We look after broiler houses for a group of growers, and our staff walk every house daily to find and remove dead birds. We want a wheeled poultry house robot with an arm and gripper to take over that round.

1. We need 20 a year. Parts and shop work should stay near €15,000 each, sensors included.
2. It picks a dead bird of up to 3 kg, 110 to 170 mm across, off the litter and carries it away. It must still catch a bird lying 80 mm off its middle line, and must not drop it if power fails.
3. The gripper's tips press with no more than 100 N on anything caught. One person can push the gripper open by hand, with no more force than that, when the robot is dead.
4. It fits through a 750 mm gate, passes under pipes at 1.2 m with the arm raised, and turns round in a 2 m aisle.
5. It drives at 0.4 m/s or more over loose litter and clears caked lumps 60 mm high.
6. It weighs no more than 75 kg, so that two people can push it up a trailer ramp.
7. It runs on 24 V, patrols for 6 hours on a charge, and charges from our 29 V, 15 A chargers while switched off.
8. It sees birds in colour and by body heat, notices obstacles all round, and logs temperature, humidity, ammonia and carbon dioxide.
9. It loosens the litter's surface as it passes.
10. It lives in dust and ammonia, and is hosed at low pressure between flocks.
11. One stop button cuts all drives, and everything then holds still. One person can free a dead robot without tools and push it.
12. The battery can be changed without taking off the arm.

**Design reasoning**

## What the round asks of the machine

Three load cases size the robot:

- **Turning on the spot in litter.** I take 70 kg all up and a sideways friction of 0.7.
- **Lifting.** The gripper head is estimated at 8 kg. With the bird, 11 kg (108 N) hangs from the arm.
- **Scooping.** The jaws must wedge 3 kg up off the floor.

The catch width follows from the brief: 170 + 2 × 80 = 330 mm between open jaws.

## Layouts weighed

| Question | Chosen | Rejected | Why |
|---|---|---|---|
| Steering | Four fixed wheels, each side driven as one | Steered front axle | At 35° of lock and 356 mm wheelbase the arm sweeps about 2.4 m, too much for the aisle |
| Drive | One motor a side, two chains each | Four wheel motors | Two more gearmotors and drivers work against the cost aim |
| Aiming the gripper | The wheels turn the robot | Turntable | Another drive and a large bearing; an 80 mm error is allowed |
| Arm | Long boom from a mast over the rear axle | 450 mm arm on the front | For the same 497 mm of lift the short arm swings 67° instead of 35° |
| Keeping the head level | Free pendulum | Motor at the wrist | Saves a drive and its control, though a stop asks for a brake |
| Holding the bird | Interleaving cage | Two pads | Pads hold by squeezing; tines carry from below |

## Turning in the aisle

Wheels 356 mm apart lengthwise and 566 mm across keep the scrubbing moment low: 0.7 × 687 N × 0.178 m = 86 N m. That asks 151 N of thrust a side, or 23 N m at the wheels. Rolling in soft litter adds about 8.

With the boom fully up, the wrist is 673 mm ahead of the body's middle and the nose about 170 further. The robot turns within about 1.7 m.

## Getting an arm over the body

The boom pivots at 864 mm height and the wrist is 877 mm from it. A straight boom would run into the mast's front wall at its lowest position, so the boom has a 50° knee, 641 mm out.

The mast can't stand on the lid, which must come off. An arched saddle therefore bridges it and bolts to the body's sides with six M8 screws. The lid slides out rearward underneath.

The battery sits over the rear axle as a counterweight. With arm and bird fully up, about 5.9 kg m ahead of the front axle faces 47 kg × 0.178 m = 8.4 kg m behind it.

The wrist is a 12 mm pin in polymer bushes. A stop pin in an arc slot ends the swing at 12° back and 38° forward, and a spring plunger drags on the pin to calm it. The mast also has a pair of bosses above the pivot, left free.

## A cage with a limited grip

Two jaws hinge lengthwise and open to about 365 mm between tips. Shut, each set of tines passes the middle by 64 mm, so the bird lies on metal. One crank moves both jaws through two links. Gear sectors would do the same, but litter packs into teeth, and links are plain flat parts.

A worm gearmotor drives the crank and locks without power. A friction limiter set to 13 N m sits between them. A jaw turns at least 0.6 times as far as the crank, so one jaw taking everything presses with 13 / 0.6 / 0.282 m = 77 N at its tips. A hand opens the locked cage with the same force.

## What each axis needs and has

| Axis | Needs | Has |
|---|---|---|
| Wheels, each side | 31 N m | 19 N m at the gearhead, doubled by the chains to 38; peak 76 |
| Boom, lowest | 88 N m on an 89 mm lever: 990 N | 2,000 N actuator |
| Boom, highest | 110 N m on a 147 mm lever: 750 N | 2,000 N |
| Jaw crank | 12 N m | Slips at 13; motor gives 15 |

A 1,000 N actuator would have no margin at the bottom. The boom uses 77 mm of the 100 mm stroke.

If one chain takes the peak alone, it pulls 38 N m / 21.4 mm = 1,780 N. The gearhead's output bearing is rated for 3,200 N.

At the jaws, one link on its shortest lever carries 13 N m / 30 mm = 430 N. The longer drive rod then sees 112 MPa.

## Twenty a year from flat stock and bar

At this volume no mould or press tool pays, so nearly everything is cut, folded, turned and welded.

| Pieces | Material | Process | What it asks of the shape |
|---|---|---|---|
| Body, panels | Aluminium 5052-H32, mostly 2 and 3 mm | Laser, brake, TIG | Straight bends, corners closed by flat plates |
| Saddle | 5052-H32, 4 mm, with 8 mm ribs | Laser, brake, TIG | Four bends along one direction |
| Mast, boom, head, jaws | 6061-T6, mostly 6 mm; mast foot 5052-H32 | Laser, TIG | Pivot bores of mast, boom and head finished after welding |
| Bearing housings, hubs | 6061-T6 | Turning | Bearing and seal seats in one chucking |
| Axles | Steel C45 | Turning, milling, grinding | Ground bearing seats |
| Pivot and wrist pins, jaw rods | Stainless 303 | Turning | Threads at the ends |
| Actuator and stop pins | 42CrMo4, zinc plated | Turning, grinding | Play left for the plating |
| Noses, camera wedges | PA12 | Powder printing | Hooks and tilted seats built in |
| Gaskets | EPDM sponge | Laser | Flat blanks |

## Wheels, litter and water

The tyres are 300 mm pneumatics on stub axles, since a through axle at the rear would cross the battery's place. The floor stands 76 mm up. Each axle runs in two 6004 bearings behind a lip seal. Its housing slides up to 7 mm outward to tension its own chain, and an O-ring encloses the slots.

Three sprung double tines on the battery hatch comb the litter.

## Power, sensing and cables

The battery holds 25.6 V × 30 Ah = 768 Wh. Electronics take about 53 W, and I allow 72 W for driving: 6.1 hours.

A depth camera and a thermal camera look out of the face, an infrared camera out of each side, and a lidar out of each corner. An air probe sits in the rear wall.

The stop button opens a contactor. The wheel brakes then fall in by spring, while the actuator's screw and the worm lock by themselves. Two T-handles at the rear release the brakes.

Three cables plug into the rear wall and rise through the deck. Two follow the boom in clips, with slack at pivot and wrist.

## Building and servicing it

1. Weld and coat the body, then fit axles, motors, chains and wheels.
2. Fit sensors, rear devices and the electronics tray.
3. Bolt on the saddle, slide in the lid, and bolt on the mast.
4. Pin on actuator, boom and the finished head.
5. Put the battery in from behind.

The battery comes out through the hatch after twelve cover screws, two clamp screws and its two plugs. The lid needs four latches and three plugs undone.

## Check against the brief

1. **Cost:** not costed; parts and shop hours must be priced before release. Two wheel motors, no turntable, a wrist without a motor and flat parts that need no tooling serve it.
2. **Bird:** catch width met, 365 against 330 mm. Holding without power is met by the locked cage: even at one jaw's tips the bird asks 29 N × 0.191 m × 0.83 = 4.6 N m of the crank, which slips at 13. Scooping 3 kg is to be tested: 12 of 13 N m is a thin margin, the price of a gentle limit.
3. **Force:** met at the tips, 77 N as the jaws close or a hand opens them, but missed as the arm comes down, since it can press harder from above. Nearer the hinge the jaws' own force is higher too. Covers must keep hands off the hinges. A slotted rod joint with a switch must stop the actuator once the boom rests on something, and a balance spring must carry part of the arm, which with a bird weighs 110 N m / 0.877 m = 125 N at the wrist. The covers' shape round the swinging jaws, the length of the slot and the spring's force have to be worked out.
4. **Room:** met; 672 mm wide, about 1,050 high with the arm up, 1.7 m to turn.
5. **Driving:** the motors give 0.47 m/s, but the speed can't be used safely yet. With a bird held just off the floor, the centre of mass lies (8.4 − 11 × 0.346) / 70 = 0.066 m behind the front axle, and a sudden stop from 0.29 m/s can tip the robot. With the boom up, 0.1 m/s misses the 0.4. Gentler brakes or more weight at the rear must be worked out, then tested. The floor stands 76 mm up, less what the tyres sink in, and the tines must swing over a lump; clearing 60 mm is to be tested.
6. **Mass:** estimated at 58 to 67 kg as drawn. A 40 Ah battery adds 7 kg × 10 / 30 = 2.3 kg, and I allow 3 kg for rake, wrist brake, covers and balance spring. That makes up to 72 kg without any weight against tipping, too near the limit to pass before it is weighed.
7. **Power:** charging met. The socket is rated 20 A, to stay cool: one for 15 A would run at its full rating for the whole charge. Six hours is to be tested with a new battery, which has almost no reserve, and is missed with an ageing one: 768 Wh × 0.8 / 125 W = 4.9 hours. At 80 % capacity, 125 W × 6 h / 0.8 = 938 Wh asks for at least 40 Ah, in a space still to be found. That leaves 1,024 Wh × 0.8 / 6 h − 125 W = 12 W for the wider rake and the wrist brake, whose draw must be measured before the size is fixed.
8. **Sensing:** fitted; coverage to be tested.
9. **Litter:** to be tested behind the tines, whose six tips stand about 58 mm apart, and missed beside them. The tines comb about 290 mm of a 672 mm wide path, so full cover takes several passes. A rake as wide as the path must follow the wheels; its bar, and the room its tines need to swing behind the tyres, have to be worked out. At 75 kg with a bird, turning on the spot already takes 31 × 75 / 70 = 33 of the 38 N m a side, so the rake's drag is to be tested there as well as straight ahead.
10. **Hosing:** to be tested, as is dust. Resistance to ammonia isn't shown: damp, it attacks zinc and copper alloys, so the zinc-plated pins and the actuator's bronze bush need other materials.
11. **Stop and pushing:** drives cut and brakes released without tools, met; the push against the 100:1 gearing is to be tested. Holding still is missed at the wrist, where the head can swing on. A spring brake between boom and head must fall in with the others, since the pin is held in the head only by its nut; its torque has to be worked out.
12. **Battery:** met as drawn; 260 × 190 mm with its poles, it passes the 300 × 199 mm hatch opening. The larger battery must still pass the hatch, and the wider rake must come off with its cover.

Two more weak spots remain. Once the upper arm rises more than 6° above level, the head rests on its stop, 8° nose up at the top; that a bird stays in is to be tested. A head that is pushed back stops 15 mm or more short of body and tyres while the level cage would clear the floor. With the boom lower it can touch them, so the controller must end the boom's travel there. Stability when braking with a raised load also needs a test. With 2.5 kg m in hand, a sudden stop can tip it. At 70 kg the centre of mass lies only 36 mm behind the front axle. I take it to be 0.5 m up, so tipping lifts it by 36² / (2 × 500) = 1.3 mm, and 0.16 m/s carries enough energy for that. The controller must therefore keep the wheels to 0.1 m/s while the boom is up.

## A robot that can still tip and crush

The model that follows has no hinge covers, slotted rod joint, balance spring, 40 Ah battery, full-width rake or wrist brake. Nor has it gentler wheel brakes or rear weight against tipping, or pins and a bush that resist ammonia. Release waits for them all.

design.py (build123d, millimetres) builds the pieces and their assembly, and ends with product, the parts list, where each made piece names the folder of its shop programs. Its other words: bodies: what moves as one, the first standing still; joins: how the copies of a body hold; joints: a tree, each at 0 in the pose drawn; stops: copies that meet at the end of a range; loops: pins that close a linkage; couples: gears, screws, belts and cables; rolls: how it runs on the floor; cables: drawn only; order: each copy with the way it comes from, and how far; show: about six seconds of the product at work; along: threaded on before the wire is fixed; carries: the load of its use; yearly: how many are made in a year; spec: the ratings, loads, sizes and flows of such a product; drives: what moves each axis; tools: tool points with their payload. Part 1 of 4:

FILE: design.py
"""Poultry house robot: four skid-steered wheels, a lifting boom and a cage gripper for 3 kg."""

import math

from build123d import *


# x forward, y left, z up; the origin lies on the floor under the rear axle.
# The body is symmetric about its middle; u is x measured from there. A third number on a corner is its radius.
WHEELBASE, AXLE_Z = 356, 150
MIDDLE = WHEELBASE / 2
CLEAR = {3: 3.4, 4: 4.5, 5: 5.5, 6: 6.6, 8: 9}  # clearance holes
PITCH = {3: 0.5, 4: 0.7, 5: 0.8, 6: 1, 8: 1.25, 10: 1.5}
CLINCH = {3: (4.2, 6.3, 1.5), 4: (5.4, 7.9, 2), 5: (6.4, 8.7, 2), 6: (8.7, 11, 4)}  # shank, body, height
BLIND = {3: (9.6, 5.3), 4: (11.2, 7.1), 6: (14.3, 7.8)}  # closed clinch nuts in the shell: length, thread depth
EDGE_BREAK = 0.3  # on the cut edges of plates that are too large for the tumbler

# Body shell, given by its inner faces
SHELL, SHELL_BEND = 3, 4
TUB_Y, SIDE_Y, SIDE_U, RIM_U, RIM_Y = 190, 293, 263, 267, 261
WALL_Y = TUB_Y + SHELL
FLOOR_Z, CHIN_Z, THROAT_Z, EAVE_Z, SKIRT_Z, NOSE_Z, WAIST_Z, APEX_Z, RIM_Z = 79, 148, 266, 326, 339, 352, 421, 483, 497
FLOOR_U, WALL_U, NOSE_U, CREASE, WALL_FOOT = 259, 278, 308, 8, FLOOR_Z - 2
RIM_WIDTH, RIM_T = 28, 3
GUARD, GUARD_WALL, GUARD_Z = (40, 80), 1.5, (97, 297)
SADDLE_BOSS, BOSS_TAP = (20, 20), (8, 13.5, 15.5)  # blind, so that the saddle bolts let no water in
PANEL, PANEL_GAP, FRAME_LAP, FRAME_LAND, COUNTERSINK = 2, 0.5, 10, 16, 6.8
GASKET, GASKET_SET, FACE_GASKET = 2, 1.2, 5  # closed-cell EPDM sponge; the face's is squeezed to the sheet's thickness
LIMITERS = {3: 6, 4: 8}  # rings in the gaskets, which the screws clamp on
FACE_Z, FACE_Y = (372, 464), (168, 225)
FACE_SCREWS = [(k * y, z) for y, z in ((164, 379), (213, 457)) for k in (-1, 0, 1)]
SERVICE_Z, SERVICE_Y = (99, 233), 112
SERVICE_M4 = [(y, z) for y in (-104, 104) for z in (107, 225)]
SERVICE_M3 = [(y, z) for y in (-35, 35) for z in (107, 225)] + [(y, 166) for y in (-104, 104)]
EYE_Y, EYE_Z, EYE_D, PUPIL_D, EYE_T, EYE_HOLE, CAMERA_STUD = 113, 416, 76, 50, 3, 42, 31
LAMP_Y, LAMP_Z, LAMP, LAMP_SCREW, LAMP_EAR, LAMP_HOLE = 108, 297, (154, 33, 10), 68, 5, 9
WINDOW, WINDOW_Z = 1.5, (426, 481)
SENSOR_HOLE, SENSOR_STUD, SIDE_SENSOR = 24, 22, (48, 452)
CAMERA, WEDGE, WEDGE_LENS, WEDGE_FLANGE, WEDGE_GAP = 28, 40, (13, 11.5), (71, 50, 2), 34  # the eyes look 24 degrees down, the side cameras 17
LATCH_U, LATCH_Z, LATCH_SCREW = 166, 452, 13
LATCH_NOSE, LATCH_RAKE = 3, 45  # the hook's nose turns down behind the lid's skirt
LID, LID_Z, LID_T, LID_SLOT = (552, 548, 25), 515.5, 1.5, (16, 5, 7.5)
SEAL_WIDTH, SEAL_T = 16, 17  # hollow D-profile, squeezed to 14
LID_SWITCH, LID_SWITCH_BOX = (245, 0), (53, 14, 10)
REAR_DEVICES, REAR_FITTINGS, REAR_Z = (-100, -20, 60, 140), (-165, 200), 425
FUSES, FUSE_Z, ARM_SOCKETS, ARM_SOCKET_Z = (-20, 100), 378, (-82, 82, -118), 468
HATCH_Y, HATCH_Z, HATCH_LAP, HATCH_EDGE = 150, (101, 300), 20, 8  # the battery's opening in the rear wall
HATCH_COLUMNS, HATCH_ROWS, HATCH_SILL = 4, (165, 240), 108  # its screws, and the ends of its sill
RELEASE_Y, RELEASE_STROKE, RELEASE_ROD, RELEASE_HOLE = 160, 10, 6, 11  # a pull handle for each wheel brake
TINE_PITCH, TINE_COUNT, RAKE_Z = 116, 3, 122
TINE_WIRE, TINE_COIL, TINE_TURNS, TINE_DROP, TINE_TIP = 3, 24, 6, 30, 1  # the loaded tyres flatten by more than the tips' height

# Inside of the body
BULKHEAD_U, BULKHEAD_Z, BULKHEAD_LIP, BULKHEAD_WINDOW = 102, 297, (78, 100), (165, 255)
CHAIN_WAY, BULKHEAD_HOLE = (138, 100, 228), (54, 120, 96, 149)
MOUNT_U, MOUNT_Y, MOUNT_H = 86, 90, 15
TRAY_U, TRAY_Y, TRAY_T, TRAY_LIP, TRAY_HOLE = (-98, 236), 182, 2, 16, (145, 0, 44)
TRAY_WINDOWS = [(-62, 8, 64, 160), (-14, 62, -150, -50), (-86, -36, -166, -108), (28, 108, -22, 50), (192, 226, -166, -58), (192, 226, 58, 166)]
TRAY_Z = BULKHEAD_Z + SHELL + MOUNT_H
UNITS = {  # on the tray: length, width, height, places
    "Distribution block": (40, 70, 26, [(208, 0)]),  # its fuses lie ahead of the saddle
    "Vision computer": (100, 116, 48, [(24, -100)]),
    "Inertial unit": (30, 26, 12, [(0, 8)]),
    "Converter 12 V": (46, 80, 24, [(54, 112)]),
    "Sensor hub": (46, 80, 24, [(-62, -25)]),
    "Wheel driver": (76, 110, 33, [(150, -106), (150, 106)]),
}
EAR = 7
BOARD, BOARD_R, BOARD_AT, BOARD_HOLES, BOARD_T, STANDOFF = (100, 130), 3, (-27, 112), (90, 120), 1.6, 10
BOARD_PLUGS = {  # middles of the sockets
    "supply": (-41, -42), "stop": (-41, -25), "charge": (-41, -13), "actuator": (-41, 18), "gripper": (-41, 42),
    "serial": (42, -49), "CAN": (42, -33), "air": (42, -16), "lid": (42, 11), "coil": (42, 23), "right lamp": (42, 36), "left lamp": (42, 47),
}
BATTERY, BATTERY_PAN, PAN_T, PAN_LEDGE = (130, 260, 180), HATCH_Z[0] - FLOOR_Z, 2, 20
BATTERY_U = -(BULKHEAD_U + SHELL + PAN_T + 1 + BATTERY[0] / 2)
BATTERY_TOP = FLOOR_Z + PAN_T + BATTERY[2]
CLAMP, CLAMP_SCREW, PAD, PAD_SET = (88, 75, 291), (58, 282), (40, 130, 6), 4  # the clamp's screws face the hatch, over the battery
CONTACTOR_SCREW = (36, 130)

# Wheel drive; lengths along an axle count from the robot's middle plane
TYRE_D, WHEEL_Y, TREAD_COUNT, TREAD_DEPTH, WEB = 300, 283, 30, 5, 2
WHEEL_PCD, WHEEL_SPIGOT, WHEEL_ANGLES = 80, 56, (76, 55)
BEARING_D, BEARING_OD, BEARING_W, BEARINGS_Y = 20, 42, 12, (187, 231)  # 6004
HOUSING_Y, HOUSING_FLANGE, HOUSING_BOLT, HOUSING_SPIGOT, HOUSING_D = (184, 254), (98, 9), (20, 30), 50, 50
# Each axle slides in slots to tension its own chain: 1 inward, and 7 outward, which is 2 % of wear on the long chain.
TAKE_UP, NUT_PLATE = (-1, 7), (62, 82)
O_RING, O_RING_SET, BONDED_SEAL = (90, 2), 1.5, (11, 6.7, 1)  # the ISO 3601 O-ring encloses the slots at any setting
CLIP_T, CLIP_SLOT, CLIP_GROOVE, END_PLAY, SEAL_Y, SEAL_D, SEAL_W = 1.75, 1.85, 44.5, 0.2, 246.5, 30, 7  # DIN 472 circlip, DIN 3760 seal
AXLE_Y, AXLE_COLLAR, AXLE_TAP = (150, 284), 25, (8, 20, 25)
KEY, KEY_LENGTH, KEY_SUNK, KEYS_Y = 6, 20, 3.5, (163, 270)  # DIN 6885
HUB_FLANGE, HUB_BODY, HUB_RECESS, HUB_END = (96, 13), 38, 42, 296
SPROCKET_Y, SPACER_D, END_WASHER = (149, 177), 27, 4
CHAIN_PITCH, ROLLER, TOOTH_W, TEETH, LINKS = 9.525, 6.35, 5.3, (14, 28), (52, 66)  # ISO 606 06B-1
MOTOR_AT, MOTOR_Y, MOTOR_PCD, MOTOR_PILOT, MOTOR_SHAFT = (34, 174), 132, 68, 50, 16
BRAKE_PIVOT, BRAKE_LEVER = -211, 72  # the hand release, from the gearhead's face
BRACKET, BRACKET_T, BRACKET_BEND, BRACKET_BOLT, SILL = (110, 184, 212), 8, 12, (42, 170), (25, 12)  # the foot's bolts stand under the chains' pull

# Saddle and mast
SADDLE_GAP, SADDLE_SHIM = 1, (24, 36)  # the legs pass the body freely and are shimmed to suit
SADDLE_T, SADDLE_Y, SHOULDER_Z, DECK_Y, DECK_Z = 4, SIDE_Y + SHELL + SADDLE_GAP, 539, 196, 569
SADDLE_U, DECK_U, LEG_U, LEG_Z, SADDLE_BOLT_Z, SADDLE_BOLTS, SADDLE_SLOT = 250, 166, 193, 351, 384, (-222, 0, 222), 8
SLOPE_WINDOWS, RIB_DEPTH, RIB_T = (-150, -30, 90), (19, 16), 8  # the ribs leave the lid 13 of lift; its skirt clears the rim at 9.5
PLATE, FOOT_T, MAST_Y = 6, 4, 60
FOOT_Z = DECK_Z + SADDLE_T
MAST_Z = FOOT_Z + FOOT_T
DECK_PAD = (22, 12)  # tapped through for the mast bolts
FOOT_X, FOOT_Y, FOOT_BOLTS = (-45, 335), 162, [(x, y) for x in (-12, 130, 314) for y in (-144, 144)]
DECK_WINDOWS, DECK_LANES = [(-22, 26), (62, 200), (228, 302)], [(-124, -80), (-44, 44), (80, 124)]
PIVOT, ACTUATOR_FOOT, TOP_BOSS, TIE_BAR, TIE_D = (-26, 864), (240, 610), (-27, 935), (-35, 783), 14
MAST_FRONT, FRONT_Z, GUSSET_X, GUSSET_Z = 323, 626, (43, 216), (726, 653)
PIVOT_D, PIN_D, PIN_PLAY, PIN_PROUD, PIN_EDGE, FORK = 12, 8, 0.05, 0.5, 0.2, 11

# Boom, from its pivot along the upper arm
BOOM_Y, BOOM_DEPTH, BOOM_SLOPE, UPPER_ARM, KNEE, FOREARM, LEVER = 52, 62, 6, 641, 50, 315, 149
# Pushed back, the head meets its stop 15 or more short of hull and tyres, at any boom angle that keeps the level cage above the floor.
BOOM_RANGE, WRIST_RANGE, STOP_R = (-15, 20), (-12, 38), 21.5
STOP_ROOM = 0.6  # on each side of the stop pin, so that it swings free in the welded and coated boom
UPPER_HOLES, FORE_HOLES, TIE_HOLE = (227, 452, 607), (107, 216), 6
UPPER_RUNGS, FORE_RUNGS, RUNG_LENGTH = (72, 340, 410, 510, 572), (47, 155, 263), 48
BOOM_HUB, HUB_SPIGOT, BUSH, BUSH_FLANGE, THRUST = 32, 22, (14, 15), (20, 1), 0.5
BUSH_OVERSIZE = 0.1  # of a polymer bush's free bore (ISO 3547 sizes), which closes to E10 in its H7 seat
# A spring plunger in the wrist's hub drags on the pin, whatever the fork's width. Screwed in to 50 N it damps with 0.2 N m, and the head settles within 1.5 degrees.
DRAG, DRAG_PAD = (10, 22), (4.5, 1.5)  # thread and length; the pad, and how far it still stands out of its 3
RUNG_HOLES = [(k * 17.5, side * 23) for side in (1, -1) for k in (-1, 1)]  # M5, for cable clips

# Head and jaws, from the wrist
HEAD_X, HEAD_Y, HEAD_TOP, HEAD_BOTTOM, HEAD_CORNER = 108, 167, -53, -186, 34
HEAD_UNDER = HEAD_TOP - PLATE
HEAD_AHEAD = 3  # with the junction box in front, this brings the head's centre of mass under the pin
LUG_FOOT, LUG_TAB, LUG_TABS = 51, 20, (-25, 25)  # tabs in the head's top set the fork's width for welding
NOSE_Y, NOSE_SLAB, NOSE_RIB, NOSE_WALL = 165, 7, (21, 28), 2.5
NOSE_RIBS = [(-98, -90, -83, -60), (-145, -131, -121, -110), (-185, -179, -175, -167)]
NOSE_HOOKS, HOOK, HOOK_WINDOW = [(y, z) for y in (-71, 71) for z in (-104, -156)], (11, 2, 0.7), (6, 13)  # width, thickness, barb
NOSE_PEGS, PEG_D = [(k * y, z) for y, z in ((152, -126), (146, -169), (72, -174)) for k in (-1, 1)], 6
JAW_PIVOT, FINGER_PITCH, FINGERS = (127, -158), 38, {"right": 5, "left": 6}
RUNG_D, JAW_ROD_D, DRIVE_ROD_D, SHOULDER_D = 8, 10, 12, 8
JAW_OUTLINE = [(50, 72, 6), (12, 80, 6), (-30, -25, 150), (-33, -108, 90), (-112, -190, 150), (-191, -205, 5), (-191, -217, 5), (-80, -203, 200), (19, -112, 110), (23, -22, 150)]
JAW_RUNGS, DRIVE_ROD = [(39, 65), (26, 21), (14, -33), (12, -61), (5, -89)], (17, 60)
BAR_AT, BAR_TILT, BAR, BAR_SCREWS, TAB = (-19, -112), -11, (46, 8), 10, 18
RUNG_TAP, ROD_TAP = (4, 11, 14), (5, 12, 16)  # thread, its depth, depth drilled
ROD_BORE, ROD_SPIGOT = 10.1, (8, 5.5)  # a pivot rod slides in through one end of the head and seats in the other
CRANK_Z, CRANK_R, CRANK_D, CRANK_T, CRANK_TURN, DRIVER_HOLE = -120, 46, 58, 5.8, 72, 16  # the crank is ground from 6 mm plate
JAW_SHAFT, JAW_KEY = (14, 36), (5, 25, 3, 19)  # DIN 6885: size, length, sunk, place
# The crank slips on its hub at 13 N m, opening and closing. A jaw turns 0.6 to 0.83 as far as the crank, so one jaw
# that takes it all presses with 77 N at most at its tips, and a hand can open the locked cage with that force.
SLIP_HUB, SLIP_FLANGE, SLIP_SEAT, SLIP_THREAD, LINING = (45, 33), 8.5, 35, 30, 2.5
LINK_LENGTHS, LINK_WIDTH, LINK_EYES, LINK_BORES = {"right": 109, "left": 117}, 10, (18, 22), (10, 14)
SHOULDER_LENGTH, JAW_BUSH = 12, 12
JAW_MOTOR_X, JAW_MOTOR_SCREWS, HANGER_T, HANGER_Y, HANGER_BOLT = -48, [(y, z) for y in (-20, 20) for z in (-20, 20)], 4, 32, (-68, 20)
HEAD_GROMMETS, GROMMET_HOLE, ARM_CABLE = [(-42, -44), (-80, 44)], 18, 6  # the moulded plugs pass the holes, and slit grommets close them
HEAD_CLIPS, TAPPED_CLIPS = [(-32, -154), (76, -141)], [(-24, -80), (-8, 84)]
HEAD_CAMERA, HEAD_CAMERA_X, HEAD_CAMERA_SCREW = (50, 28), 40, 18  # looks down between the jaws
# One switch trips as the right jaw nears shut, the other as the left nears open; each edge sets the encoder anew after a slip.
JAW_MAGNET, SHUT_SWITCH, OPEN_SWITCH, SWITCH, SWITCH_SPACER = (17, 72.5), (143, -88), (88, 67), (18, 32, 10), 15
JUNCTION, JUNCTION_AT, JUNCTION_SCREWS = (98, 64, 34), (-11, -100), [(-40, 23), (40, -23)]  # inside the front end
JUNCTION_M12, JUNCTION_M8 = [(-34, 16), (-34, -12)], [(12, 20), (-12, 20)]  # sockets on its back and on its right side

X, Y, Z = Vector(1, 0, 0), Vector(0, 1, 0), Vector(0, 0, 1)
STAND = (Align.CENTER, Align.CENTER, Align.MIN)
FLIP = Rot(180, 0, 0)


# ---------------------------------------------------------------- drawing aids

def at(point, z=Z, x=None):
    return Location(Plane(Vector(point), x_dir=x, z_dir=z))


def up(height):
    return Pos(0, 0, height)


def polar(radius, angle, centre=(0, 0)):
    return centre[0] + radius * math.cos(math.radians(angle)), centre[1] + radius * math.sin(math.radians(angle))


def between(value, ends, values):
    return values[0] + (values[1] - values[0]) * (value - ends[0]) / (ends[1] - ends[0])


def mirrored(half):
    """An outline that is symmetric about its second axis, from its right half."""
    return half + [(-a, *rest) for a, *rest in reversed(half)]


def oblong(a0, a1, b0, b1, r=0):
    return [(a0, b0, r), (a1, b0, r), (a1, b1, r), (a0, b1, r)]


def slot(a0, a1, b, width):
    return oblong(min(a0, a1) - width / 2, max(a0, a1) + width / 2, b - width / 2, b + width / 2, width / 2)


def outline(corners, place=lambda a, b: Vector(a, b, 0)):
    """A face inside straight lines with rounded corners."""
    points, runs = [place(*c[:2]) for c in corners], []
    for k, (p, c) in enumerate(zip(points, corners)):
        back, on = (points[k - 1] - p).normalized(), (points[(k + 1) % len(points)] - p).normalized()
        r, half = c[2] if len(c) > 2 else 0, math.acos(max(-1, back.dot(on))) / 2
        cut = r / math.tan(half)
        runs.append((p + back * cut, p + (back + on).normalized() * (r / math.sin(half) - r), p + on * cut) if r else (p,))
    edges = []
    for run, following in zip(runs, runs[1:] + runs[:1]):
        if len(run) > 1:
            edges.append(Edge.make_three_point_arc(*run))
        if (following[0] - run[-1]).length > 1e-6:
            edges.append(Edge.make_line(run[-1], following[0]))
    return Face(Wire(edges))


def lathe_section(profile):
    """Half the section of a turned piece, from (diameter, z) corners."""
    return outline(profile, lambda d, z: Vector(d / 2, 0, z))


def circles(centres, d):
    with Locations(*centres):
        Circle(d / 2, mode=Mode.SUBTRACT)


def holes(places, d, depth):
    with Locations(*places):
        Hole(d / 2, depth)


def tapped(places, thread, depth, drilled):
    holes(places, thread, depth)
    holes(places, round(thread - PITCH[thread], 1), drilled)


def block(x0, x1, y0, y1, z0, z1, mode=Mode.ADD):
    with Locations(((x0 + x1) / 2, (y0 + y1) / 2, (z0 + z1) / 2)):
        Box(abs(x1 - x0), abs(y1 - y0), abs(z1 - z0), mode=mode)


def post(d, z0, z1, places=((0, 0, 0),), mode=Mode.ADD):
    with Locations(*places), Locations((0, 0, min(z0, z1))):
        Cylinder(d / 2, abs(z1 - z0), align=STAND, mode=mode)


def break_edges(part, size, sharp=None, shortest=6):
    """The cut edges of a large folded sheet, as brushing its flat blank leaves them. Round holes and short steps are drawn sharp."""
    if size:
        normals = {}
        for face in part.faces():
            for edge in face.edges():
                normals.setdefault(edge, []).append(face.normal_at(edge @ 0.5))
        square = [edge for edge, pair in normals.items() if abs(pair[0].dot(pair[-1])) < 0.01 and edge.length > shortest and not edge.is_closed]
        chamfer([edge for edge in square if not (sharp and sharp(edge @ 0.5, normals[edge]))], size)


class Fold:
    """Sheet folded along a line in the plane of two axes; the third runs across it (w).

    The metal lies to the right of the line, from lift to lift + t. A place on a flange
    is (w, q), with q the coordinate of the line that changes most along that flange.
    """

    def __init__(self, line, t, axes, lift=0):
        self.line, self.t, self.lift, (self.a, self.b, self.w) = line, t, lift, axes
        self.points = [self.a * p[0] + self.b * p[1] for p in line]
        self.ways = [(q - p).normalized() for p, q in zip(self.points, self.points[1:])]
        self.outs = [self.a * d.dot(self.b) - self.b * d.dot(self.a) for d in self.ways]
        self.angles = [0, *(d.get_angle(e) for d, e in zip(self.ways, self.ways[1:])), 0]
        self.backs = [p[2] * math.tan(math.radians(a) / 2) if a else 0 for p, a in zip(line, self.angles)]

    def point(self, k, w, q):
        way, main = self.ways[k], max((self.a, self.b), key=lambda axis: abs(axis.dot(self.ways[k])))
        return self.points[k] + way * ((q - self.points[k].dot(main)) / way.dot(main)) + self.w * w + self.outs[k] * self.lift

    def outside(self, k, w, q):
        return at(self.point(k, w, q) + self.outs[k] * self.t, self.outs[k], self.w)

    def inside(self, k, w, q):
        return at(self.point(k, w, q), -self.outs[k], self.w)

    def flange(self, k, corners, mode=Mode.ADD):
        """Adds or cuts an outline on the flat part of flange k."""
        ends = [self.points[k + i] + self.ways[k] * s * (self.backs[k + i] or -50) + self.outs[k] * self.lift for i, s in ((0, 1), (1, -1))]
        flat = outline(oblong(-2000, 2000, 0, 1), lambda w, i: ends[i] + self.w * w)
        for face in (outline(corners, lambda w, q: self.point(k, w, q)) & flat).faces():
            extrude(face, self.t, dir=self.outs[k], mode=mode)

    def bend(self, k, *spans):
        """Adds the bend at corner k of the line over each span of w."""
        way, out, axis = self.ways[k - 1], self.outs[k - 1], self.ways[k - 1].cross(self.ways[k]).normalized()
        start = self.points[k] - way * self.backs[k]
        for w0, w1 in spans:
            section = outline(oblong(w0, w1, self.lift, self.lift + self.t), lambda w, h: start + self.w * w + out * h)
            revolve(section, Axis(start + axis.cross(way) * self.line[k][2], axis), self.angles[k])

    def pierce(self, k, places, d):
        holes([self.outside(k, *p) for p in places], d, self.t)


def facet(corners):
    """Place and flat outline of a plate whose inner face has these corners, anticlockwise from outside."""
    p = [Vector(c) for c in corners]
    plane = Plane(p[0], x_dir=p[1] - p[0], z_dir=(p[1] - p[0]).cross(p[2] - p[0]))
    return Location(plane), [tuple(plane.to_local_coords(v))[:2] for v in p]


def inscribed(triangle):
    """Centre and radius of the circle in a triangle."""
    sides = [math.dist(triangle[k - 1], triangle[k - 2]) for k in range(3)]
    half = sum(sides) / 2
    return tuple(sum(s * p[i] for s, p in zip(sides, triangle)) / (2 * half) for i in (0, 1)), math.sqrt(math.prod(half - s for s in sides) / half)


# ---------------------------------------------------------------- body shell

END_LINE = [(FLOOR_U, FLOOR_Z), (WALL_U, CHIN_Z, CREASE), (WALL_U, THROAT_Z, CREASE), (NOSE_U, EAVE_Z, CREASE), (NOSE_U, NOSE_Z, CREASE), (RIM_U, RIM_Z)]
END = Fold(END_LINE, SHELL, (X, Z, Y))
TUB = Fold([(-TUB_Y, EAVE_Z), (-TUB_Y, FLOOR_Z, SHELL_BEND), (TUB_Y, FLOOR_Z, SHELL_BEND), (TUB_Y, EAVE_Z)], SHELL, (Y, Z, X))
SPONSON = Fold([(WALL_Y, EAVE_Z), (SIDE_Y, SKIRT_Z, CREASE), (SIDE_Y, WAIST_Z, CREASE), (RIM_Y, RIM_Z)], SHELL, (Y, Z, X))
APEX = (between(APEX_Z, (NOSE_Z, RIM_Z), (NOSE_U, RIM_U)), between(APEX_Z, (WAIST_Z, RIM_Z), (SIDE_Y, RIM_Y)), APEX_Z)
CHEEK_AT, CHEEK = facet([(NOSE_U, WALL_Y, EAVE_Z), (SIDE_U, SIDE_Y, SKIRT_Z), (SIDE_U, SIDE_Y, WAIST_Z), (NOSE_U, WALL_Y, NOSE_Z)])
CORNER_AT, CORNER = facet([APEX, (NOSE_U, WALL_Y, NOSE_Z), (SIDE_U, SIDE_Y, WAIST_Z)])
CORNER_EYE, CORNER_ROOM = inscribed(CORNER)
SERVICE, PACKING, BACKING = Fold(END_LINE, PANEL, (X, Z, Y), GASKET_SET), Fold(END_LINE, GASKET, (X, Z, Y), (GASKET_SET - GASKET) / 2), Fold(END_LINE, SHELL, (X, Z, Y), -SHELL)
FACE_PACKING, FACE_BACKING = Fold(END_LINE, FACE_GASKET, (X, Z, Y), -(SHELL + FACE_GASKET) / 2), Fold(END_LINE, SHELL, (X, Z, Y), -2 * SHELL)
HATCH_LINE = [*END_LINE[:2], (WALL_U, THROAT_Z, CREASE + 1), END_LINE[3][:2]]
HATCH, HATCH_PACKING = Fold(HATCH_LINE, PANEL, (X, Z, Y), SHELL + GASKET_SET), Fold(HATCH_LINE, GASKET, (X, Z, Y), SHELL + (GASKET_SET - GASKET) / 2)
HOUSING_BOLTS = [(i * HOUSING_BOLT[0], k * HOUSING_BOLT[1]) for i in (-1, 1) for k in (-1, 1)]
RAKE_BOLTS = [(k - (TINE_COUNT - 1) / 2) * TINE_PITCH for k in range(TINE_COUNT)]
CAMERA_STUDS = [(y + k * CAMERA_STUD, EYE_Z) for y in (-EYE_Y, EYE_Y) for k in (-1, 1)]
LID_SWITCH_SCREWS = [(LID_SWITCH[0], k * SENSOR_STUD) for k in (-1, 1)]


def face_outline(grow, r=3):
    low, high = FACE_Z[0] - grow * 0.96, FACE_Z[1] + grow * 0.96
    return mirrored([(between(z, FACE_Z, FACE_Y) + grow * 1.16, z, r) for z in (low, high)])


def service_outline(grow, r=3):
    return oblong(-SERVICE_Y - grow, SERVICE_Y + grow, SERVICE_Z[0] - grow, SERVICE_Z[1] + grow, r)


def end_flange(z):
    return (z > CHIN_Z) + (z > THROAT_Z)


def hatch_outline(grow, r=6):
    return oblong(-HATCH_Y - grow, HATCH_Y + grow, HATCH_Z[0] - grow * END.ways[0].Z, HATCH_Z[1] + grow * END.ways[2].Z, r)


def hatch_screws():
    (y0, z0, _), _, (y1, z1, _), _ = hatch_outline(HATCH_LAP - HATCH_EDGE)
    return [(between(k, (0, HATCH_COLUMNS - 1), (y0, y1)), z) for k in range(HATCH_COLUMNS) for z in (z0, z1)] + [(y, z) for y in (y0, y1) for z in HATCH_ROWS]


def hatch_seats(fold):
    return [fold.outside(end_flange(z), y, z) for y, z in hatch_screws()]


def make_tub(edge=EDGE_BREAK):
    end = FLOOR_U - 0.6
    wall = mirrored([(FLOOR_U, FLOOR_Z), *END_LINE[1:3], (NOSE_U - 1, EAVE_Z - 2), (NOSE_U - 1, EAVE_Z)])
    with BuildPart() as part:
        TUB.flange(1, oblong(-end, end, -TUB_Y, TUB_Y))
        for k in (0, 2):
            TUB.flange(k, wall)
            TUB.bend(1 + k // 2, (-end, end))
            for side in (-1, 1):
                for (u, z), width in [((0, 0), HOUSING_SPIGOT + 0.3), *((p, CLEAR[6]) for p in HOUSING_BOLTS)]:
                    TUB.flange(k, slot(*(side * (MIDDLE + u + s) for s in TAKE_UP), AXLE_Z + z, width), Mode.SUBTRACT)
        break_edges(part, edge, lambda point, _: math.isclose(point.Z, EAVE_Z))  # the top edge is the root of the sponson's weld
    return part.part


def make_sponson():  # its whole outline lies in weld seams
    with BuildPart() as part:
        SPONSON.flange(0, mirrored([(NOSE_U, WALL_Y), (SIDE_U, SIDE_Y)]))
        SPONSON.flange(1, oblong(-SIDE_U, SIDE_U, SKIRT_Z, WAIST_Z))
        SPONSON.flange(2, mirrored([(SIDE_U, WAIST_Z), (APEX[0], APEX_Z), (RIM_U, RIM_Z)]))
        for k in (1, 2):
            SPONSON.bend(k, (-SIDE_U, SIDE_U))
        SPONSON.pierce(1, [(u, SADDLE_BOLT_Z) for u in SADDLE_BOLTS], CLEAR[8])
        SPONSON.pierce(2, [(u + k * LATCH_SCREW, LATCH_Z) for u in (-LATCH_U, LATCH_U) for k in (-1, 1)], CLINCH[3][0])
        SPONSON.pierce(2, [SIDE_SENSOR], EYE_HOLE)
        SPONSON.pierce(2, [(SIDE_SENSOR[0] + k * CAMERA_STUD, SIDE_SENSOR[1]) for k in (-1, 1)], 3)
    return part.part


def end_wall(gap, opened):
    """The folded blank of front and rear wall; the opened bends leave a gap for the service panel or the hatch."""
    END.flange(0, mirrored([(WALL_Y, WALL_FOOT, 5), (WALL_Y, CHIN_Z)]))
    for k in (1, 2, 3):
        END.flange(k, oblong(-WALL_Y, WALL_Y, END_LINE[k][1], END_LINE[k + 1][1]))
    END.flange(4, mirrored([(WALL_Y, NOSE_Z), (APEX[1], APEX_Z), (RIM_Y, RIM_Z)]))
    for k in range(1, 5):
        END.bend(k, *([(-WALL_Y, -gap), (gap, WALL_Y)] if k in opened else [(-WALL_Y, WALL_Y)]))


def weld_root(point, normals):
    """The inner edge round an end wall stays sharp, since its neighbours meet it corner to corner."""
    return min(n.X for n in normals) < -0.8 and not (abs(point.Y) < TUB_Y and FLOOR_Z < point.Z < APEX_Z)


def make_front_wall(edge=EDGE_BREAK):
    with BuildPart() as part:
        end_wall(SERVICE_Y + PANEL_GAP, (1,))
        for k in (0, 1):
            END.flange(k, service_outline(PANEL_GAP), Mode.SUBTRACT)
        END.flange(4, face_outline(PANEL_GAP), Mode.SUBTRACT)
        for y in (-LAMP_Y, LAMP_Y):
            END.pierce(2, [(y, LAMP_Z)], LAMP_HOLE)
            END.pierce(2, [(y + k * LAMP_SCREW, LAMP_Z) for k in (-1, 1)], CLINCH[4][0])
        break_edges(part, edge, weld_root)
    return part.part


def make_rear_wall(edge=EDGE_BREAK):
    with BuildPart() as part:
        end_wall(HATCH_Y, (1, 2))
        for k in range(3):
            END.flange(k, hatch_outline(0), Mode.SUBTRACT)
        END.flange(0, oblong(-HATCH_SILL, HATCH_SILL, 0, HATCH_Z[0] + 1), Mode.SUBTRACT)
        holes(hatch_seats(END), CLINCH[4][0], SHELL)
        END.pierce(4, [(y, REAR_Z) for y in REAR_DEVICES] + [(y, FUSE_Z) for y in FUSES], 22.4)  # IEC 60947-5-1 panel holes
        END.pierce(4, [(y, REAR_Z) for y in REAR_FITTINGS] + [(y, ARM_SOCKET_Z) for y in ARM_SOCKETS] + [(k * RELEASE_Y, FUSE_Z) for k in (-1, 1)], 16.3)
        break_edges(part, edge, weld_root)
    return part.part


def make_hatch_sill():  # welded into the folded rear wall and dressed flush for the gasket
    with BuildPart() as part:
        END.flange(0, oblong(-HATCH_SILL, HATCH_SILL, WALL_FOOT, HATCH_Z[0]))
        holes(hatch_seats(END), CLINCH[4][0], SHELL)
    return part.part


def hatch_sheet(fold, screw_hole, rake_hole):
    """A cover, or its lining, that follows both bends of the rear wall."""
    for k in range(3):
        fold.flange(k, hatch_outline(HATCH_LAP))
    for k in (1, 2):
        fold.bend(k, (-HATCH_Y - HATCH_LAP, HATCH_Y + HATCH_LAP))
    holes(hatch_seats(fold), screw_hole, fold.t)
    fold.pierce(0, [(y, RAKE_Z) for y in RAKE_BOLTS], rake_hole)


def make_battery_hatch(edge=EDGE_BREAK):  # carries the rake
    with BuildPart() as part:
        hatch_sheet(HATCH, CLEAR[4] + 0.5, CLINCH[6][0])
        break_edges(part, edge)
    return part.part


def make_hatch_gasket():
    with BuildPart() as part:
        hatch_sheet(HATCH_PACKING, LIMITERS[4] - 0.2, CLINCH[6][1] + 3)
    return part.part


def make_cheek():
    with BuildPart() as part:
        extrude(outline([CHEEK[0], (*CHEEK[1], CREASE), CHEEK[2], CHEEK[3]]), SHELL, dir=Z)
    return part.part


def make_corner_plate():
    with BuildPart() as part:
        with BuildSketch():
            add(outline(CORNER))
            circles([CORNER_EYE], SENSOR_HOLE)
            circles([(CORNER_EYE[0] + k * SENSOR_STUD, CORNER_EYE[1]) for k in (-1, 1)], 3)
        extrude(amount=SHELL)
    return part.part


def make_corner_window():
    share = 1 - 1 / CORNER_ROOM
    with BuildPart() as part:
        extrude(outline([(*(c + (v - c) * share for v, c in zip(p, CORNER_EYE)), 0.8) for p in CORNER]), WINDOW, dir=Z)
    return part.part


BAND_AT = SPONSON.outside(2, 0, LATCH_Z) * Rot(0, 0, 180)


def make_side_window():
    low, high = ((z - LATCH_Z) / SPONSON.ways[2].Z for z in WINDOW_Z)
    with BuildPart() as part:
        with BuildSketch():
            add(outline(mirrored([(SIDE_U - 1, low, 1), (APEX[0] - 2, high, 1)])))
            for u in (-LATCH_U, LATCH_U):
                add(outline(oblong(u - 18.5, u + 18.5, -16, 16, 2)), mode=Mode.SUBTRACT)
        extrude(amount=WINDOW)
    return part.part


def make_rim():
    with BuildPart() as part:
        with BuildSketch():
            Rectangle(2 * RIM_U, 2 * RIM_Y)
            RectangleRounded(2 * (RIM_U - RIM_WIDTH), 2 * (RIM_Y - RIM_WIDTH), 20, mode=Mode.SUBTRACT)
        extrude(amount=RIM_T)
        with Locations(*[(*p, RIM_T) for p in LID_SWITCH_SCREWS]):
            CounterSinkHole(CLEAR[3] / 2, COUNTERSINK / 2, RIM_T, 90)
    return part.part


def make_wheel_guard():
    with BuildPart() as part:
        with BuildSketch():
            RectangleRounded(*GUARD, 1)
            Rectangle(*(v - 2 * GUARD_WALL for v in GUARD), mode=Mode.SUBTRACT)
        extrude(amount=GUARD_Z[1] - GUARD_Z[0])
    return part.part


def make_guard_cap():
    with BuildPart() as part:
        extrude(outline(oblong(-GUARD[0] / 2, GUARD[0] / 2, -GUARD[1] / 2, GUARD[1] / 2, 1)), SHELL, dir=Z)
    return part.part


def make_saddle_boss():
    with BuildPart() as part:
        post(SADDLE_BOSS[0], 0, SADDLE_BOSS[1])
        tapped([up(0)], *BOSS_TAP)
    return part.part


def make_face_spacer():  # sinks the frame far enough for a thick, soft gasket
    with BuildPart() as part:
        BACKING.flange(4, face_outline(FRAME_LAP + 2, 8))
        BACKING.flange(4, face_outline(PANEL_GAP), Mode.SUBTRACT)
    return part.part


def make_face_frame():
    with BuildPart() as part:
        FACE_BACKING.flange(4, face_outline(FRAME_LAP - 2, 6))
        FACE_BACKING.flange(4, face_outline(-FRAME_LAND, 6), Mode.SUBTRACT)
        FACE_BACKING.pierce(4, FACE_SCREWS, CLINCH[3][0])
    return part.part


def make_face_gasket():
    with BuildPart() as part:
        FACE_PACKING.flange(4, face_outline(0))
        FACE_PACKING.flange(4, face_outline(-FRAME_LAND + 2), Mode.SUBTRACT)
        FACE_PACKING.pierce(4, FACE_SCREWS, LIMITERS[3] - 0.2)
    return part.part


def make_face_panel():
    with BuildPart() as part:
        END.flange(4, face_outline(0))
        with Locations(*[END.outside(4, *p) for p in FACE_SCREWS]):
            CounterSinkHole(CLEAR[3] / 2, COUNTERSINK / 2, SHELL, 90)
        END.pierce(4, [(y, EYE_Z) for y in (-EYE_Y, EYE_Y)], EYE_HOLE)
        END.pierce(4, CAMERA_STUDS, 3)
    return part.part


WEDGE_SEAT = Pos(0, *WEDGE_LENS) * Rot(-WEDGE, 0, 0)


def make_camera_wedge():
    """Tilts a camera toward the floor, with its lens high in the wall's hole."""
    top, bottom = (polar(k * CAMERA / 2, -WEDGE, WEDGE_LENS) for k in (1, -1))
    cheek, thickness = [(top[0], 0), top, bottom, (-4, 0)], SENSOR_STUD + 4.5 - WEDGE_GAP / 2
    with BuildPart() as part:
        with BuildSketch():
            RectangleRounded(*WEDGE_FLANGE[:2], 6)
            circles([(0, 0)], EYE_HOLE)
            circles([(k * CAMERA_STUD, 0) for k in (-1, 1)], CLEAR[3])
        extrude(amount=WEDGE_FLANGE[2])
        for k in (-1, 1):
            extrude(outline(cheek, lambda y, z: Vector(k * WEDGE_GAP / 2, y, z)), thickness, dir=X * k)
        holes([WEDGE_SEAT * Pos(k * SENSOR_STUD, 0) for k in (-1, 1)], 2.2, 9)
    return part.part


def service_sheet(fold, outer, inner, hole):
    """A panel or frame that follows the chin's bend, with the ten screw holes."""
    for k in (0, 1):
        fold.flange(k, service_outline(outer))
        if inner:
            fold.flange(k, service_outline(inner), Mode.SUBTRACT)
    y0, y1 = SERVICE_Y + inner, SERVICE_Y + outer
    fold.bend(1, *([(-y1, -y0), (y0, y1)] if inner else [(-y1, y1)]))
    for thread, screws in ((3, SERVICE_M3), (4, SERVICE_M4)):
        holes([fold.outside(end_flange(z), y, z) for y, z in screws], hole(thread), fold.t)


def make_service_frame():
    with BuildPart() as part:
        service_sheet(BACKING, FRAME_LAP, -FRAME_LAND, lambda thread: CLINCH[thread][0])
    return part.part


def make_service_gasket():
    with BuildPart() as part:
        service_sheet(PACKING, 0, 1 - FRAME_LAND, lambda thread: LIMITERS[thread] - 0.2)
    return part.part


def make_service_panel():
    with BuildPart() as part:
        service_sheet(SERVICE, 0, 0, CLEAR.get)
    return part.part


def make_eye_ring():
    with BuildPart() as part:
        post(EYE_D, 0, EYE_T)
        Hole(PUPIL_D / 2 + 0.1)
    return part.part


def make_eye_lens():
    with BuildPart() as part:
        post(PUPIL_D - 0.2, 0, EYE_T)
    return part.part


def pan(length, width, depth, t):
    """A sheet with its four edges folded up; its underside is z = 0."""
    for axes, half, other in (((X, Z, Y), length / 2 - t, width / 2 - t), ((Y, Z, X), width / 2 - t, length / 2 - t)):
        fold = Fold([(-half, depth), (-half, t, t), (half, t, t), (half, depth)], t, axes)
        fold.flange(1, oblong(t - other, other - t, -half, half))
        for k in (0, 2):
            fold.flange(k, oblong(0.2 - other, other - 0.2, t, depth))
            fold.bend(1 + k // 2, (t - other, other - t))


def make_lid(edge=EDGE_BREAK):
    with BuildPart() as part:
        pan(*LID, LID_T)
        with Locations(*[(u, 0, LID[2] - LID_SLOT[2]) for u in (-LATCH_U, LATCH_U)]):  # the latches hook in here
            Box(LID_SLOT[0], LID[1], LID_SLOT[1], mode=Mode.SUBTRACT)
        break_edges(part, edge)
    return part.part


def make_lid_gasket():  # the hollow profile is drawn solid
    with BuildPart() as part:
        with BuildSketch():
            RectangleRounded(2 * RIM_U, 2 * RIM_Y, SEAL_WIDTH + 6)
            RectangleRounded(2 * (RIM_U - SEAL_WIDTH), 2 * (RIM_Y - SEAL_WIDTH), 6, mode=Mode.SUBTRACT)
        extrude(amount=SEAL_T)
        fillet(part.faces().sort_by(Axis.Z)[0].edges(), SEAL_WIDTH / 2 - 2)
    return part.part


# ---------------------------------------------------------------- inside the body

BULKHEAD = Fold([(BULKHEAD_U, FLOOR_Z), (BULKHEAD_U, BULKHEAD_Z, SHELL_BEND), (BULKHEAD_LIP[0], BULKHEAD_Z)], SHELL, (X, Z, Y))
CLAMP_U, CLAMP_Z = BULKHEAD_U + SHELL, BATTERY_TOP + PAD_SET
HOLD_DOWN = Fold([(CLAMP_U + CLAMP[0], CLAMP_Z), (CLAMP_U, CLAMP_Z, SHELL_BEND + SHELL), (CLAMP_U, CLAMP[2])], SHELL, (X, Z, Y))
CLAMP_SCREWS = [(k * CLAMP_SCREW[0], CLAMP_SCREW[1]) for k in (-1, 1)]
RELEASE_WAYS = [(k * RELEASE_Y, MOTOR_AT[1] + BRAKE_LEVER) for k in (-1, 1)]
TRAY = Fold([(-TRAY_Y, TRAY_LIP), (-TRAY_Y, TRAY_T, TRAY_T), (TRAY_Y, TRAY_T, TRAY_T), (TRAY_Y, TRAY_LIP)], TRAY_T, (Y, Z, X))
BRACKET_FOOT = FLOOR_Z + SILL[1] + BRACKET_T
MOTOR_BRACKET = Fold([(MOTOR_Y + BRACKET_T, BRACKET[2]), (MOTOR_Y + BRACKET_T, BRACKET_FOOT, BRACKET_BEND), (BRACKET[1], BRACKET_FOOT)], BRACKET_T, (-Y, Z, X))
MOUNTS = [(u, y) for u in (-MOUNT_U, MOUNT_U) for y in (-MOUNT_Y, MOUNT_Y)]
UNIT_SCREWS = [(u, y + k * (width / 2 + EAR)) for _, width, _, places in UNITS.values() for u, y in places for k in (-1, 1)]
BOARD_SCREWS = [(i * BOARD_HOLES[0] / 2, k * BOARD_HOLES[1] / 2) for i in (-1, 1) for k in (-1, 0, 1)]
MOTOR_SCREWS = [polar(MOTOR_PCD / 2, 45 + 90 * k) for k in range(4)]


def make_bulkhead():
    lip, toe, (way, low, high) = BULKHEAD_LIP[1], TUB_Y - SHELL_BEND, CHAIN_WAY
    with BuildPart() as part:
        BULKHEAD.flange(0, mirrored([(toe, FLOOR_Z), (toe, low, 4), (way, low, 10), (way, high, 10), (TUB_Y, high), (TUB_Y, BULKHEAD_Z - 12), (lip, BULKHEAD_Z - 12, 3), (lip, BULKHEAD_Z)]))
        BULKHEAD.flange(1, mirrored([(lip, BULKHEAD_U), (lip, BULKHEAD_LIP[0], 4)]))
        BULKHEAD.bend(1, (-lip, lip))
        BULKHEAD.flange(0, oblong(-lip, lip, *BULKHEAD_WINDOW, 15), Mode.SUBTRACT)
        for k in (-1, 1):
            BULKHEAD.flange(0, oblong(k * BULKHEAD_HOLE[0], k * BULKHEAD_HOLE[1], *BULKHEAD_HOLE[2:], 12), Mode.SUBTRACT)
        BULKHEAD.pierce(0, CLAMP_SCREWS, CLINCH[5][0])
        BULKHEAD.pierce(0, RELEASE_WAYS, RELEASE_HOLE)
        BULKHEAD.pierce(0, [(k * CONTACTOR_SCREW[0], CONTACTOR_SCREW[1]) for k in (-1, 1)], CLINCH[4][0])
        BULKHEAD.pierce(1, [(y, MOUNT_U) for y in (-MOUNT_Y, MOUNT_Y)], CLINCH[4][0])
    return part.part


def make_battery_tray():
    with BuildPart() as part:
        pan(BATTERY[0] + 2 * PAN_T + 2, BATTERY[1] + 2 * PAN_T + 2, BATTERY_PAN, PAN_T)
        with BuildSketch():
            RectangleRounded(*(v - 2 * PAN_LEDGE for v in BATTERY[:2]), 12)
        extrude(amount=PAN_T, mode=Mode.SUBTRACT)
    return part.part


def make_battery_clamp():
    with BuildPart() as part:
        HOLD_DOWN.flange(0, mirrored([(CLAMP[1], CLAMP_U), (CLAMP[1], CLAMP_U + CLAMP[0], 8)]))
        HOLD_DOWN.flange(1, mirrored([(CLAMP[1], CLAMP_Z), (CLAMP[1], CLAMP[2], 4)]))
        HOLD_DOWN.bend(1, (-CLAMP[1], CLAMP[1]))
        HOLD_DOWN.pierce(1, CLAMP_SCREWS, CLEAR[5])
    return part.part


def make_battery_pad():
    with BuildPart() as part:
        extrude(outline(oblong(-PAD[0] / 2, PAD[0] / 2, -PAD[1] / 2, PAD[1] / 2, 5)), PAD[2], dir=Z)
    return part.part


def make_electronics_tray():
    with BuildPart() as part:
        TRAY.flange(1, oblong(*TRAY_U, -TRAY_Y, TRAY_Y))
        for k in (0, 2):
            TRAY.flange(k, [(TRAY_U[0], 0), (TRAY_U[1], 0), (TRAY_U[1], TRAY_LIP, 3), (TRAY_U[0], TRAY_LIP, 3)])
            TRAY.bend(1 + k // 2, TRAY_U)
        for window in TRAY_WINDOWS:
            TRAY.flange(1, oblong(*window, 8), Mode.SUBTRACT)
        TRAY.pierce(1, MOUNTS, CLEAR[4])
        TRAY.pierce(1, UNIT_SCREWS, CLINCH[4][0])
        TRAY.pierce(1, [(BOARD_AT[0] + u, BOARD_AT[1] + y) for u, y in BOARD_SCREWS], CLINCH[3][0])
        TRAY.pierce(1, [TRAY_HOLE[:2]], TRAY_HOLE[2])
    return part.part


def make_control_board():
    with BuildPart() as part:
        with BuildSketch():
            RectangleRounded(*BOARD, BOARD_R)
            circles(BOARD_SCREWS, 3.2)
        extrude(amount=BOARD_T)
    return part.part


def make_motor_bracket():
    half, fold = BRACKET[0] / 2, MOTOR_BRACKET
    with BuildPart() as part:
        fold.flange(0, mirrored([(half, FLOOR_Z), (half, BRACKET_FOOT + 25, 20), (36, BRACKET[2], 12)]))
        fold.flange(1, mirrored([(half, MOTOR_Y), (half, BRACKET[1], 6)]))
        fold.bend(1, (-half, half))
        fold.pierce(0, [(0, MOTOR_AT[1])], MOTOR_PILOT + 0.3)
        fold.pierce(0, [(u, MOTOR_AT[1] + z) for u, z in MOTOR_SCREWS], CLEAR[6])
        fold.pierce(1, [(k * BRACKET_BOLT[0], BRACKET_BOLT[1]) for k in (-1, 1)], CLEAR[8])
    return part.part


SILL_HOLES = [(MOTOR_AT[0] + k * BRACKET_BOLT[0], 0, SILL[1]) for k in (-1, 1)]


def make_motor_sill():
    """Welded to the floor between the bulkheads, so that the chains' pull doesn't load the thin floor."""
    with BuildPart() as part:
        Box(2 * BULKHEAD_U, *SILL, align=STAND)
        holes(SILL_HOLES, 8, SILL[1])
    return part.part


# ---------------------------------------------------------------- axles

CLIP_Y = BEARINGS_Y[1] + BEARING_W
GROOVE_Y = CLIP_Y + END_PLAY
HUB_FACE = WHEEL_Y - WEB
HUB_SEAT = AXLE_Y[1] + 1
SEAT_D, SLIP_D = BEARING_D + 0.01, BEARING_D - 0.04  # ground to k6 under the bearings

HOUSING_OUT = [(HOUSING_SPIGOT - 2, HOUSING_Y[0]), (HOUSING_SPIGOT, HOUSING_Y[0] + 1), (HOUSING_SPIGOT, WALL_Y), (O_RING[0], WALL_Y), (O_RING[0], WALL_Y + O_RING_SET),
               (HOUSING_FLANGE[0], WALL_Y + O_RING_SET), (HOUSING_FLANGE[0], WALL_Y + HOUSING_FLANGE[1] - 1),
               (HOUSING_FLANGE[0] - 2, WALL_Y + HOUSING_FLANGE[1]), (HOUSING_D, WALL_Y + HOUSING_FLANGE[1]), (HOUSING_D, HOUSING_Y[1] - 1), (HOUSING_D - 2, HOUSING_Y[1])]
HOUSING_IN = [(BEARING_OD + 1, HOUSING_Y[1]), (BEARING_OD, HOUSING_Y[1] - 0.5), (BEARING_OD, BEARINGS_Y[0]), (37, BEARINGS_Y[0]), (37, HOUSING_Y[0])]
AXLE_OUT = [(SLIP_D - 2, AXLE_Y[0]), (SLIP_D, AXLE_Y[0] + 1), (SLIP_D, BEARINGS_Y[0] - 1), (SEAT_D, BEARINGS_Y[0]), (SEAT_D, BEARINGS_Y[0] + BEARING_W), (AXLE_COLLAR, BEARINGS_Y[0] + BEARING_W),
            (AXLE_COLLAR, BEARINGS_Y[1]), (SEAT_D, BEARINGS_Y[1]), (SEAT_D, CLIP_Y), (SLIP_D, CLIP_Y + 1), (SLIP_D, AXLE_Y[1] - 1), (SLIP_D - 2, AXLE_Y[1])]
HUB_OUT = [(SPACER_D + 0.6, CLIP_Y), (SEAL_D, CLIP_Y + 2), (SEAL_D, HOUSING_Y[1] + 2), (HUB_BODY - 2, HOUSING_Y[1] + 2), (HUB_BODY, HOUSING_Y[1] + 3), (HUB_BODY, HUB_FACE - HUB_FLANGE[1]),
           (HUB_FLANGE[0], HUB_FACE - HUB_FLANGE[1]), (HUB_FLANGE[0], HUB_FACE - 1), (HUB_FLANGE[0] - 2, HUB_FACE), (WHEEL_SPIGOT - 0.2, HUB_FACE), (WHEEL_SPIGOT - 0.2, HUB_END - 1), (WHEEL_SPIGOT - 2.2, HUB_END)]
HUB_IN = [(HUB_RECESS + 2, HUB_END), (HUB_RECESS, HUB_END - 1), (HUB_RECESS, HUB_SEAT), (BEARING_D, HUB_SEAT), (BEARING_D, CLIP_Y + 0.5), (BEARING_D + 1, CLIP_Y)]
KEYWAY_TO = BEARING_D / 2 + KEY - KEY_SUNK + 0.3
WHEEL_BOLTS = [polar(WHEEL_PCD / 2, 90 * k) for k in range(4)]


def make_bearing_housing():
    with BuildPart() as part:
        revolve(lathe_section(HOUSING_OUT + HOUSING_IN), Axis.Z)
        post(CLIP_GROOVE, GROOVE_Y, GROOVE_Y + CLIP_SLOT, mode=Mode.SUBTRACT)
        post(CLEAR[6], WALL_Y, WALL_Y + HOUSING_FLANGE[1], HOUSING_BOLTS, Mode.SUBTRACT)
    return part.part


def make_nut_plate():  # slides with the housing, on its spigot
    with BuildPart() as part:
        with BuildSketch():
            RectangleRounded(*NUT_PLATE, 10)
            circles([(0, 0)], HOUSING_SPIGOT + 0.4)
            circles(HOUSING_BOLTS, CLINCH[6][0])
        extrude(amount=SHELL)
    return part.part


def make_axle():
    with BuildPart() as part:
        revolve(lathe_section([(0, AXLE_Y[0]), *AXLE_OUT, (0, AXLE_Y[1])]), Axis.Z)
        tapped([up(y) for y in AXLE_Y], *AXLE_TAP)
        with BuildSketch(Plane.YZ.offset(BEARING_D / 2 - KEY_SUNK)):
            with Locations(*[(0, y) for y in KEYS_Y]):
                SlotOverall(KEY_LENGTH, KEY, rotation=90)
        extrude(amount=KEY, mode=Mode.SUBTRACT)
    return part.part


def make_wheel_hub():
    with BuildPart() as part:
        revolve(lathe_section(HUB_OUT + HUB_IN), Axis.Z)
        post(8, HUB_FACE - HUB_FLANGE[1], HUB_FACE, WHEEL_BOLTS, Mode.SUBTRACT)
        block(0, KEYWAY_TO, -KEY / 2, KEY / 2, CLIP_Y, HUB_SEAT, Mode.SUBTRACT)
    return part.part


def sleeve(d, bore, length, edge=0.5):
    """Outer and inner profile of a plain sleeve with broken outer edges."""
    return [(d - 2 * edge, 0), (d, edge), (d, length - edge), (d - 2 * edge, length)], [(bore, length), (bore, 0)]


def turned(outer, inner):
    with BuildPart() as part:
        revolve(lathe_section(outer + inner), Axis.Z)
    return part.part


SPACER = sleeve(SPACER_D, BEARING_D + 0.2, BEARINGS_Y[0] - SPROCKET_Y[1])


def make_axle_spacer():
    return turned(*SPACER)


# ---------------------------------------------------------------- saddle and mast

SADDLE_BEND = 5
SADDLE = Fold([(SADDLE_Y, LEG_Z), (SADDLE_Y, SHOULDER_Z, SADDLE_BEND), (DECK_Y, DECK_Z, SADDLE_BEND), (-DECK_Y, DECK_Z, SADDLE_BEND), (-SADDLE_Y, SHOULDER_Z, SADDLE_BEND), (-SADDLE_Y, LEG_Z)], SADDLE_T, (Y, Z, X))
SADDLE_LEGS = mirrored([(60, LEG_Z + 3, 18), (140, 478, 2), (LEG_U, 478, 32), (LEG_U, LEG_Z, 16), (SADDLE_U, LEG_Z, 16)])
SADDLE_SIDE = SADDLE_LEGS[:5] + [(SADDLE_U, 486, 35), (DECK_U, SHOULDER_Z - 3), (DECK_U, SHOULDER_Z), (-SADDLE_U, SHOULDER_Z)] + SADDLE_LEGS[5:]
V_WINDOW = [(19, 393, 12), (56, 393, 12), (122, 507, 12), (19, 507, 12)]


def make_saddle(edge=EDGE_BREAK):
    with BuildPart() as part:
        for k in (0, 4):
            SADDLE.flange(k, SADDLE_SIDE)
            for side in (-1, 1):
                SADDLE.flange(k, [(side * u, z, r) for u, z, r in V_WINDOW], Mode.SUBTRACT)
            for u in SADDLE_BOLTS:
                SADDLE.flange(k, slot(u, u + SADDLE_SLOT, SADDLE_BOLT_Z, CLEAR[8]), Mode.SUBTRACT)
        for k, side in ((1, 1), (3, -1)):
            SADDLE.flange(k, oblong(-SADDLE_U, DECK_U, side * DECK_Y, side * SADDLE_Y))
            for u in SLOPE_WINDOWS:
                SADDLE.flange(k, oblong(u - 44, u + 44, side * 220, side * 272, 10), Mode.SUBTRACT)
        SADDLE.flange(2, oblong(-SADDLE_U, DECK_U, -DECK_Y, DECK_Y))
        for x0, x1 in DECK_WINDOWS:
            for lane in DECK_LANES:
                SADDLE.flange(2, oblong(x0 - MIDDLE, x1 - MIDDLE, *lane, 12), Mode.SUBTRACT)
        SADDLE.pierce(2, [(x - MIDDLE, y) for x, y in FOOT_BOLTS], CLEAR[8])
        for k in range(1, 5):
            SADDLE.bend(k, (-SADDLE_U, DECK_U))
        break_edges(part, edge)
    return part.part


def make_arch_rib():
    with BuildPart() as part:
        extrude(outline(mirrored([(DECK_Y, DECK_Z - RIB_DEPTH[0], 5), (SADDLE_Y, SHOULDER_Z - RIB_DEPTH[1]), (SADDLE_Y, SHOULDER_Z, SADDLE_BEND), (DECK_Y, DECK_Z, SADDLE_BEND)])), RIB_T, dir=Z)
    return part.part


def make_deck_pad():
    with BuildPart() as part:
        post(DECK_PAD[0], 0, DECK_PAD[1])
        Hole(4)
    return part.part


def make_mast_foot():
    with BuildPart() as part:
        with BuildSketch():
            add(outline(oblong(*FOOT_X, -FOOT_Y, FOOT_Y, 12)))
            for window in DECK_WINDOWS:
                for lane in DECK_LANES:
                    add(outline(oblong(*window, *lane, 12)), mode=Mode.SUBTRACT)
            circles(FOOT_BOLTS, CLEAR[8])
        extrude(amount=FOOT_T)
    return part.part


TOP_BOSS_BORE = 10


def make_mast_plate():
    with BuildPart() as part:
        with BuildSketch():
            add(outline([(-33, MAST_Z), (MAST_FRONT, MAST_Z), (MAST_FRONT, FRONT_Z, 4), (298, 648, 8), (86, 676, 6), (0, 961, 8), (-30, 972, 20), (-66, 964, 8)]))
            add(outline([(-21, 734, 11), (39, 734, 11), (21, 793, 11), (-19, 793, 11)]), mode=Mode.SUBTRACT)
            add(outline([(72, 598, 8), (182, 598, 8), (182, 640, 8), (72, 655, 8)]), mode=Mode.SUBTRACT)
            circles([PIVOT], PIVOT_D)
            circles([TOP_BOSS], TOP_BOSS_BORE)
            circles([ACTUATOR_FOOT], PIN_D)
        extrude(amount=PLATE)
    return part.part


def make_mast_web():
    with BuildPart() as part:
        with BuildSketch():
            add(outline(oblong(-MAST_Y, MAST_Y, MAST_Z, GUSSET_Z[0])))
            for z0, z1 in ((598, 640), (658, 704)):
                add(outline(oblong(-30, 30, z0, z1, 8)), mode=Mode.SUBTRACT)
        extrude(amount=PLATE)
    return part.part


def make_mast_front():
    with BuildPart() as part:
        with BuildSketch():
            add(outline(oblong(-MAST_Y, MAST_Y, MAST_Z, FRONT_Z)))
            add(outline(oblong(-30, 30, 592, 616, 4)), mode=Mode.SUBTRACT)
        extrude(amount=PLATE)
    return part.part


def gusset(top, window_top):
    height = top - MAST_Z
    with BuildPart() as part:
        with BuildSketch():
            add(outline([(0, 0), (84, 0), (41, height, 14), (0, height)]))
            add(outline([(27, 16, 3), (58, 16, 3), (35, window_top, 3), (27, window_top, 3)]), mode=Mode.SUBTRACT)
        extrude(amount=PLATE)
    return part.part


def make_tall_gusset():
    return gusset(GUSSET_Z[0], 87)


def make_short_gusset():
    return gusset(GUSSET_Z[1], 61)


LINK_BOSS, FOOT_BOSS, ROD_BOSS = sleeve(30, TOP_BOSS_BORE, MAST_Y - FORK), sleeve(22, PIN_D, MAST_Y - FORK), sleeve(22, PIN_D, BOOM_Y - FORK)


def make_top_boss():
    return turned(*LINK_BOSS)


def make_mast_boss():
    return turned(*FOOT_BOSS)


def make_boom_boss():
    return turned(*ROD_BOSS)
